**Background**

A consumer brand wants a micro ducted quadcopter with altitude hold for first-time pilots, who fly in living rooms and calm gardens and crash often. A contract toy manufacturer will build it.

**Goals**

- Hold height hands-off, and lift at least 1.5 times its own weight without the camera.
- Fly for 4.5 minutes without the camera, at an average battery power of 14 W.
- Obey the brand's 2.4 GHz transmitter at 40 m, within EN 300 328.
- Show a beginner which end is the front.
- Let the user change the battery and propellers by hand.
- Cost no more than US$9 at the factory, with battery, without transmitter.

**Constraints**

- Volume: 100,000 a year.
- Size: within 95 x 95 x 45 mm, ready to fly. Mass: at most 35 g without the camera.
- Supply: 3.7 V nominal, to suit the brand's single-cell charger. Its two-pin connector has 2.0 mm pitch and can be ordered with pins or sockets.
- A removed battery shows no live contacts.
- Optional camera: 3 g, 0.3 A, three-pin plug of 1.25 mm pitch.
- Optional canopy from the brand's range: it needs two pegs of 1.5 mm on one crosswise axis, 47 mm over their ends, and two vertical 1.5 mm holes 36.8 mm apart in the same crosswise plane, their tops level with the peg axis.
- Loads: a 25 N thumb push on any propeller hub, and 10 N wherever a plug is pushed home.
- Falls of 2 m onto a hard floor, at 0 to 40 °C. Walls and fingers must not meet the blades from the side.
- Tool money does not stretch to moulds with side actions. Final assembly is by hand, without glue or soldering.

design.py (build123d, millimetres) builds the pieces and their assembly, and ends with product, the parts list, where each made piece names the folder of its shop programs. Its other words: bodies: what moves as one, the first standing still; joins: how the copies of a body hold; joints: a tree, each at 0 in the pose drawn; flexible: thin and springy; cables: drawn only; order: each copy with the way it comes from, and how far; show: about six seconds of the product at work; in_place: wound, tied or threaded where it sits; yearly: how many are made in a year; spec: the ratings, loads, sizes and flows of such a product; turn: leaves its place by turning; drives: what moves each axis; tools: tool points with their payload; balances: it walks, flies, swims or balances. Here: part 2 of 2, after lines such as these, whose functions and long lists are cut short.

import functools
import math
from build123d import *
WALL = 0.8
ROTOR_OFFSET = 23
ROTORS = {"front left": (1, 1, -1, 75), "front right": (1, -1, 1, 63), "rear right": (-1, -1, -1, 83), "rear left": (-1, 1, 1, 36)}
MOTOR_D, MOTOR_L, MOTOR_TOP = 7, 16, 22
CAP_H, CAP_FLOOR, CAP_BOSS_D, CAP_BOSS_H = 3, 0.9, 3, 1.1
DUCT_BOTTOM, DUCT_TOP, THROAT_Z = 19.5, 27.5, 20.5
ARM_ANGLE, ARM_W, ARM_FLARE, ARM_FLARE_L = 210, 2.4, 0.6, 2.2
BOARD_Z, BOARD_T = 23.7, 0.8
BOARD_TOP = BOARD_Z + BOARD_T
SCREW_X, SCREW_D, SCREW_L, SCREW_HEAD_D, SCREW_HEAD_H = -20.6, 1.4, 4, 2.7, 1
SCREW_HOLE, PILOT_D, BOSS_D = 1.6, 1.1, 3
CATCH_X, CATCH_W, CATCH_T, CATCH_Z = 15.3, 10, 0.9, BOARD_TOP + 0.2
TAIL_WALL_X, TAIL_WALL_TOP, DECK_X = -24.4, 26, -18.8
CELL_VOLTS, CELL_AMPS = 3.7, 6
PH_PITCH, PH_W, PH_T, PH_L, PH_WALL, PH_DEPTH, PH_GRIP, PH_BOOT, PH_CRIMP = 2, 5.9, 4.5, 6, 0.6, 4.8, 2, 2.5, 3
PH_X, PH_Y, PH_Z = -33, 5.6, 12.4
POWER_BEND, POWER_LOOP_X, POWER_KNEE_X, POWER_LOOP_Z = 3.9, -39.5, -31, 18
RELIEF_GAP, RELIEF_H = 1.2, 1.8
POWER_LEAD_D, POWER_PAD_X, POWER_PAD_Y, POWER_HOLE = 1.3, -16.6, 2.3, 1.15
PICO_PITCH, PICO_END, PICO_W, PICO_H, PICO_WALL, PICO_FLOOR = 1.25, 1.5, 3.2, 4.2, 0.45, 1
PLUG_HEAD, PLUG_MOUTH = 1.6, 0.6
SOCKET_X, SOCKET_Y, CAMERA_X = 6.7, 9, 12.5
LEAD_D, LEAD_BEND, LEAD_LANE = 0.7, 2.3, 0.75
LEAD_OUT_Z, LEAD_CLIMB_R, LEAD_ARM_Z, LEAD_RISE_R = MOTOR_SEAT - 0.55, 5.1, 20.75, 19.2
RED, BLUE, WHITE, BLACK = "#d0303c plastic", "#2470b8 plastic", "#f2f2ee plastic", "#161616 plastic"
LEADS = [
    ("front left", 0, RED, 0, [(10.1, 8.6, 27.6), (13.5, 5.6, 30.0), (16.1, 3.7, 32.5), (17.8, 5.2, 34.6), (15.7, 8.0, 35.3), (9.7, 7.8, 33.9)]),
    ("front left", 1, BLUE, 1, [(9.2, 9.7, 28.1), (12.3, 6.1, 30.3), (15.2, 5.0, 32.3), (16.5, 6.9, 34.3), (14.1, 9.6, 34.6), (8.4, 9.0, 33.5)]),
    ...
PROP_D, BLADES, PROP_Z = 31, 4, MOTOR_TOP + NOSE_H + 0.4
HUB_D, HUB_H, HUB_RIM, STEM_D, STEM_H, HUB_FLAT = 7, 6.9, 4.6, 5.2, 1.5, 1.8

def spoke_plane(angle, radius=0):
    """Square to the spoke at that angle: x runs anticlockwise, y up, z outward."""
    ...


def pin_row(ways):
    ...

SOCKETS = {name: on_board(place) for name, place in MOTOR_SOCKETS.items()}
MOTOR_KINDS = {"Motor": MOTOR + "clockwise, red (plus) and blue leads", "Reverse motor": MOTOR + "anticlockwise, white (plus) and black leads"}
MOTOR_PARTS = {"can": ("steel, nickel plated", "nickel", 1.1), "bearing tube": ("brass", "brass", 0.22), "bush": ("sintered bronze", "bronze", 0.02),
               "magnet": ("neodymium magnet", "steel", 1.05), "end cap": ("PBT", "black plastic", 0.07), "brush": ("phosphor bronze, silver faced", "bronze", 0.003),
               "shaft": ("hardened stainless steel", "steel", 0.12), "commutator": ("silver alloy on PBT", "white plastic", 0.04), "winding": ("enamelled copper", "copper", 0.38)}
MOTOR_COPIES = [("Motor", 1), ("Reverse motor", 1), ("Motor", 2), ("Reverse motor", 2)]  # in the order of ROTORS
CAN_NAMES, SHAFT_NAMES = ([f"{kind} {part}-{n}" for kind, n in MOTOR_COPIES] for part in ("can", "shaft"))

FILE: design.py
CELL = "lithium polymer pouch cell 751730, 3.7 V, 300 mAh, 20C (6 A), with high-rate protection board and lead with female PH 2.0 housing"
CELL_LEADS = ["Red cell lead-1", "Black cell lead-1"]
MOTOR_SOCKET = "upright socket, PicoBlade pattern, 2 pins, 1.25 mm"
MOTOR_PLUG = "crimp plug, PicoBlade pattern, 2 pins, 1.25 mm"
PROPELLER_NAMES = ["Green propeller CW-1", "Green propeller CCW-1", "Black propeller CW-1", "Black propeller CCW-1"]
SOCKET_NAMES = ["Red socket-1", "White socket-1", "Red socket-2", "White socket-2"]
PLUG_NAMES = [name.replace("socket", "plug") for name in SOCKET_NAMES]


def cable(d, finish, edges):
    through = [["frame", [round(v, 2) for v in edges[0] @ 0], [round(v, 3) for v in edges[0] % 0]]]
    for edge in edges:
        count = 1 if edge.geom_type == GeomType.LINE else math.ceil(edge.length / 1.9)
        through += [["frame", [round(v, 2) for v in edge @ (k / count)], [round(v, 3) for v in edge % (k / count)]] for k in range(1, count + 1)]
    return {"d": d, "finish": finish, "through": through}


def motor_lead(name, pin, finish, lane, loop):
    sx, sy, _, _ = ROTORS[name]

    def at(radius, across, z):
        point = spoke_plane(ARM_ANGLE, radius).from_local_coords((across, z))
        return Vector(sx * (ROTOR_OFFSET + point.X), sy * (ROTOR_OFFSET + point.Y), z)

    across = -lane * LEAD_LANE
    boss = math.sqrt((CAP_BOSS_D / 2) ** 2 - across ** 2)
    run = FilletPolyline(at(boss, across, LEAD_OUT_Z), at(LEAD_CLIMB_R, across, LEAD_OUT_Z), at(LEAD_CLIMB_R, across, LEAD_ARM_Z),
                         at(LEAD_RISE_R, across, LEAD_ARM_Z), at(LEAD_RISE_R, across, LEAD_ARM_Z + LEAD_BEND + 0.01), radius=LEAD_BEND)
    mouth = (SOCKETS[name] * Pos(pin_row(2)[pin][0], 0, PICO_H + PLUG_HEAD)).position
    points = [run @ 1, *map(Vector, loop), mouth]
    ends = [Vector(0, 0, (points[1] - points[0]).length), Vector(0, 0, -(points[-1] - points[-2]).length)]
    slack = Edge.make_spline(points, ends, parameters=list(range(len(points))), scale=False)
    return cable(LEAD_D, finish, [*run.wire().order_edges()[:-1], slack, Line(mouth, mouth - Vector(0, 0, PLUG_MOUTH)).edge()])


def battery_lead(side, finish):
    """From the plug in a loop that lets it be drawn and laid aside, then through the relief to its pad under the board."""
    plug_y, relief_y, z = PH_Y + side * PH_PITCH / 2, side * (BOSS_D + RELIEF_GAP) / 2, BOARD_Z - WALL - POWER_LEAD_D / 2 - 0.1
    run = FilletPolyline((PH_X - PH_BOOT, plug_y, PH_Z), (POWER_LOOP_X, plug_y, PH_Z), (POWER_LOOP_X, side * PH_PITCH / 2, POWER_LOOP_Z), (POWER_KNEE_X, side * PH_PITCH / 2, POWER_LOOP_Z),
                         (TAIL_WALL_X + 0.5, relief_y, z), (DECK_X - 0.2, relief_y, z), (POWER_PAD_X, side * POWER_PAD_Y, BOARD_Z - POWER_LEAD_D / 2), radius=POWER_BEND)
    return cable(POWER_LEAD_D, finish, run.wire().order_edges())


def stator(kind, n):
    return [f"{kind} {part}-{n}" for part in ("can", "bearing tube", "magnet", "end cap")] + [f"{kind} {part}-{k}" for part in ("bush", "brush") for k in (2 * n - 1, 2 * n)]


def armature(kind, n):
    return [f"{kind} {part}-{n}" for part in ("shaft", "commutator", "winding")]


def show():
    turned, steps = [0] * len(ROTORS), []
    for turns in ((1, 1, 1, 1), (3, 3, 3, 3), (2, 2, 4, 4), (4, 2, 2, 4), (4, 2, 4, 2), (1, 1, 1, 1)):
        turned = [angle + 360 * more for angle, more in zip(turned, turns)]
        steps.append({"move": dict(zip(ROTORS, turned)), "seconds": 1, "steady": True})
    return steps


product = {
    "name": "Ducted quadcopter with altitude hold",
    "yearly": 100000,
    "pieces": {
        "Frame": {"folder": "frame", "material": "PP", "finish": "#141416 plastic"},  # an impact copolymer, which takes a crash in the cold
        "Green propeller CW": {"folder": "propeller_cw", "material": "PA6", "finish": "#62d226 plastic"},
        "Green propeller CCW": {"folder": "propeller_ccw", "material": "PA6", "finish": "#62d226 plastic"},
        "Black propeller CW": {"folder": "propeller_cw", "material": "PA6", "finish": "#1e1e20 plastic"},
        "Black propeller CCW": {"folder": "propeller_ccw", "material": "PA6", "finish": "#1e1e20 plastic"},
        "Flight board": {"folder": "flight_board", "material": "FR4", "finish": "black"},
        "Antenna wire": {"folder": "antenna_wire", "material": "copper", "finish": "tin"},
        "Antenna sleeve": {"bought": "clear silicone sleeving 0.5 x 1.3", "material": "silicone", "finish": "clear", "grams": 0.04},
        **{f"{kind} {part}": {"bought": name, "material": material, "finish": finish, "grams": grams}
           for kind, name in MOTOR_KINDS.items() for part, (material, finish, grams) in MOTOR_PARTS.items()},
        "Board screw": {"bought": "self-tapping screw for plastics 1.4 x 4, pan head, cross recess", "material": "steel, nickel plated", "finish": "nickel", "grams": 0.08,
                        "threads": [{"male": True, "d": SCREW_D, "pitch": -0.45, "from": [0, 0, 0], "to": [0, 0, -SCREW_L]}]},
        "Red socket": {"bought": MOTOR_SOCKET + ", red", "material": "nylon, tinned brass", "finish": "#b4141c plastic", "grams": 0.05},
        "White socket": {"bought": MOTOR_SOCKET + ", white", "material": "nylon, tinned brass", "finish": "#dcd8c4 plastic", "grams": 0.05},
        "Red plug": {"bought": MOTOR_PLUG + ", red", "material": "nylon, tinned bronze", "finish": "#cc2430 plastic", "grams": 0.05},
        "White plug": {"bought": MOTOR_PLUG + ", white", "material": "nylon, tinned bronze", "finish": "#f0f0ea plastic", "grams": 0.05},
        "Camera socket": {"bought": "upright socket, PicoBlade pattern, 3 pins, 1.25 mm", "material": "nylon, tinned brass", "finish": "#eadfc2 plastic", "grams": 0.07},
        "Cell": {"bought": CELL, "material": "foil pouch, lithium polymer", "finish": "#1c62b8 plastic", "grams": 7.9},
        "Cell tab": {"bought": CELL, "material": "nickel", "finish": "nickel", "grams": 0.015},
        "Protection board": {"bought": CELL, "material": "FR4", "finish": "#1f7a3c plastic", "grams": 0.15},
        "Cell pad": {"bought": CELL, "material": "EVA foam", "finish": "black plastic", "grams": 0.01},
        "Cell tape": {"bought": CELL, "material": "polyester tape", "finish": "#1c62b8 plastic", "grams": 0.09},
        "Red cell lead": {"bought": CELL, "material": "copper wire, 22 AWG, in PVC", "finish": RED, "grams": 0.06, "flexible": True},
        "Black cell lead": {"bought": CELL, "material": "copper wire, 22 AWG, in PVC", "finish": BLACK, "grams": 0.06, "flexible": True},
        "Cell socket": {"bought": CELL, "material": "nylon, tinned bronze", "finish": "white plastic", "grams": 0.15},
        "Battery plug": {"bought": "shrouded pin plug, PH pattern, 2 solid pins, 2.0 mm, on a 22 AWG lead", "material": "nylon, tinned brass", "finish": "white plastic", "grams": 0.15},
    },
    "bodies": {"frame": ["Frame-1"], **{f"{name} rotor": [*armature(*motor), propeller] for name, motor, propeller in zip(ROTORS, MOTOR_COPIES, PROPELLER_NAMES)}},
    "joins": [
        *[[name, "Frame-1", "press"] for name in CAN_NAMES],
        *[[name, shaft_name, "press"] for name, shaft_name in zip(PROPELLER_NAMES, SHAFT_NAMES)],
        *[[name, "Flight board-1", "solder"] for name in (*SOCKET_NAMES, "Camera socket-1", "Antenna wire-1")],
        *[[plug_name, socket_name, "press"] for plug_name, socket_name in zip(PLUG_NAMES, SOCKET_NAMES)],  # sprung contacts and a detent
        ["Antenna sleeve-1", "Antenna wire-1", "press"],
        *[[name, "Frame-1", "snap"] for name in ("Cell-1", "Cell tape-1")],
        *[[name, "Protection board-1", "solder"] for name in ("Cell tab-1", "Cell tab-2", *CELL_LEADS)],
        *[[name, "Cell socket-1", "crimp"] for name in CELL_LEADS],
        *[[name, "Cell-1", "glue"] for name in ("Cell tab-1", "Cell tab-2", "Cell pad-1", "Cell tape-1")],  # the tabs are heat-sealed into the pouch
        ["Cell tape-1", "Protection board-1", "glue"],
        ["Battery plug-1", "Cell socket-1", "press"],  # sprung contacts and a detent
    ],
    "joints": [{"name": name, "type": "hinge", "on": "frame", "moves": f"{name} rotor", "at": [sx * ROTOR_OFFSET, sy * ROTOR_OFFSET, MOTOR_TOP], "axis": [0, 0, hand]}
               for name, (sx, sy, hand, _) in ROTORS.items()],
    # 0.53 mN m per ampere: 1 A steady, 1.5 A at the controller's limit. The motor gives that torque up to about 50000 rpm; these blades
    # take it at about 32000 rpm. At 5.6 A together the four lift about 1.7 times the weight.
    "drives": [{"joint": name, "by": [can_name, shaft_name], "rated": 0.00053, "peak": 0.0008, "speed": 300000, "brake": False}
               for name, can_name, shaft_name in zip(ROTORS, CAN_NAMES, SHAFT_NAMES)],
    "tools": [{"on": "Frame-1", "at": [CAMERA_X, 0, DUCT_TOP], "payload_kg": 0.003}],  # the optional camera
    "balances": True,
    # VBAT: the cell, 3.7 V (4.2 full), 6 A, behind its protection board (0.15 W in hover), by its lead, the PH pair and two 22 AWG leads to J6.
    # It gives up to 3.8 A in hover, and at most 5.6 A to the motors, 0.05 A to the board and 0.3 A to a camera.
    # The PH and PicoBlade patterns are listed at 2 A and 1 A; aircraft of this class run them above that, in the rotors' wash, for the minutes of a flight.
    # +3V0: regulator U5 on VBAT, 3 V, 250 mA, for controller U1, transceiver U2, inertial sensor U3 and barometer U4, all on the board.
    # Motors front left, front right, rear right, rear left: from VBAT at J1 to J4 by a red or white lead, back by a blue or black one
    # to MOSFETs Q1 to Q4 (5 A) and shunts R14 to R17, with flyback diodes D1 to D4. Unchecked, one would take 1.9 to 2.2 A, and 4 A stalled:
    # U1 reads each shunt, shortens the pulses to hold one motor to 1.5 A and the four to 5.6 A, and stops all when one has been blocked for 0.1 s.
    # J5 gives VBAT and a trigger to the optional camera. There is no brake, encoder or switch: pulling the plug stops it.
    "cables": [*(motor_lead(*lead) for lead in LEADS), battery_lead(-1, RED), battery_lead(1, BLACK)],
    "order": [
        {"put": ["Frame-1"]},
        *[{"put": stator(*motor) + armature(*motor), "from": [0, 0, 1], "travel": 25} for motor in MOTOR_COPIES],
        {"group": "antenna", "steps": [{"put": ["Antenna wire-1"]}, {"put": ["Antenna sleeve-1"], "in_place": "threaded"}]},
        {"group": "board", "steps": [
            {"put": ["Flight board-1"]},
            {"put": [*SOCKET_NAMES, "Camera socket-1"], "from": [0, 0, 1], "travel": 10},
            {"put": ["@antenna"], "from": [0, 0, 1], "travel": 15}]},
        {"put": ["@board"], "turn": {"at": [CATCH_X, 0, BOARD_TOP], "axis": [0, 1, 0], "angle": 13}, "path": [[-1.6, 0, 0.37], [0, 0, 25]]},
        {"put": ["Board screw-1"], "from": [0, 0, 1], "travel": 8},
        {"put": PLUG_NAMES, "from": [0, 0, 1], "travel": 4},
        {"put": PROPELLER_NAMES, "from": [0, 0, 1], "travel": 15},
        {"put": ["Cell-1", "Cell tab-1", "Cell tab-2", "Protection board-1", "Cell pad-1", "Cell tape-1", *CELL_LEADS, "Cell socket-1"], "from": [-1, 0, 0], "travel": 60},
        {"put": ["Battery plug-1"], "from": [-1, 0, 0], "travel": 6},  # it comes with the board, on its leads
    ],
    "show": show(),
    "spec": {"grams": 31.4, "size": [80, 80, 35], "volts": CELL_VOLTS, "watts": 14, "run_hours": 0.075,
             "loads": [{"on": PROPELLER_NAMES[0], "newtons": 25, "way": [0, 0, -1], "at": [ROTOR_OFFSET + HUB_FLAT / 2, ROTOR_OFFSET, PROP_Z + HUB_H]},
                       {"on": PLUG_NAMES[0], "newtons": 10, "way": [0, 0, -1], "at": [SOCKET_X, SOCKET_Y, BOARD_TOP + PICO_H + PLUG_HEAD]}]},
}
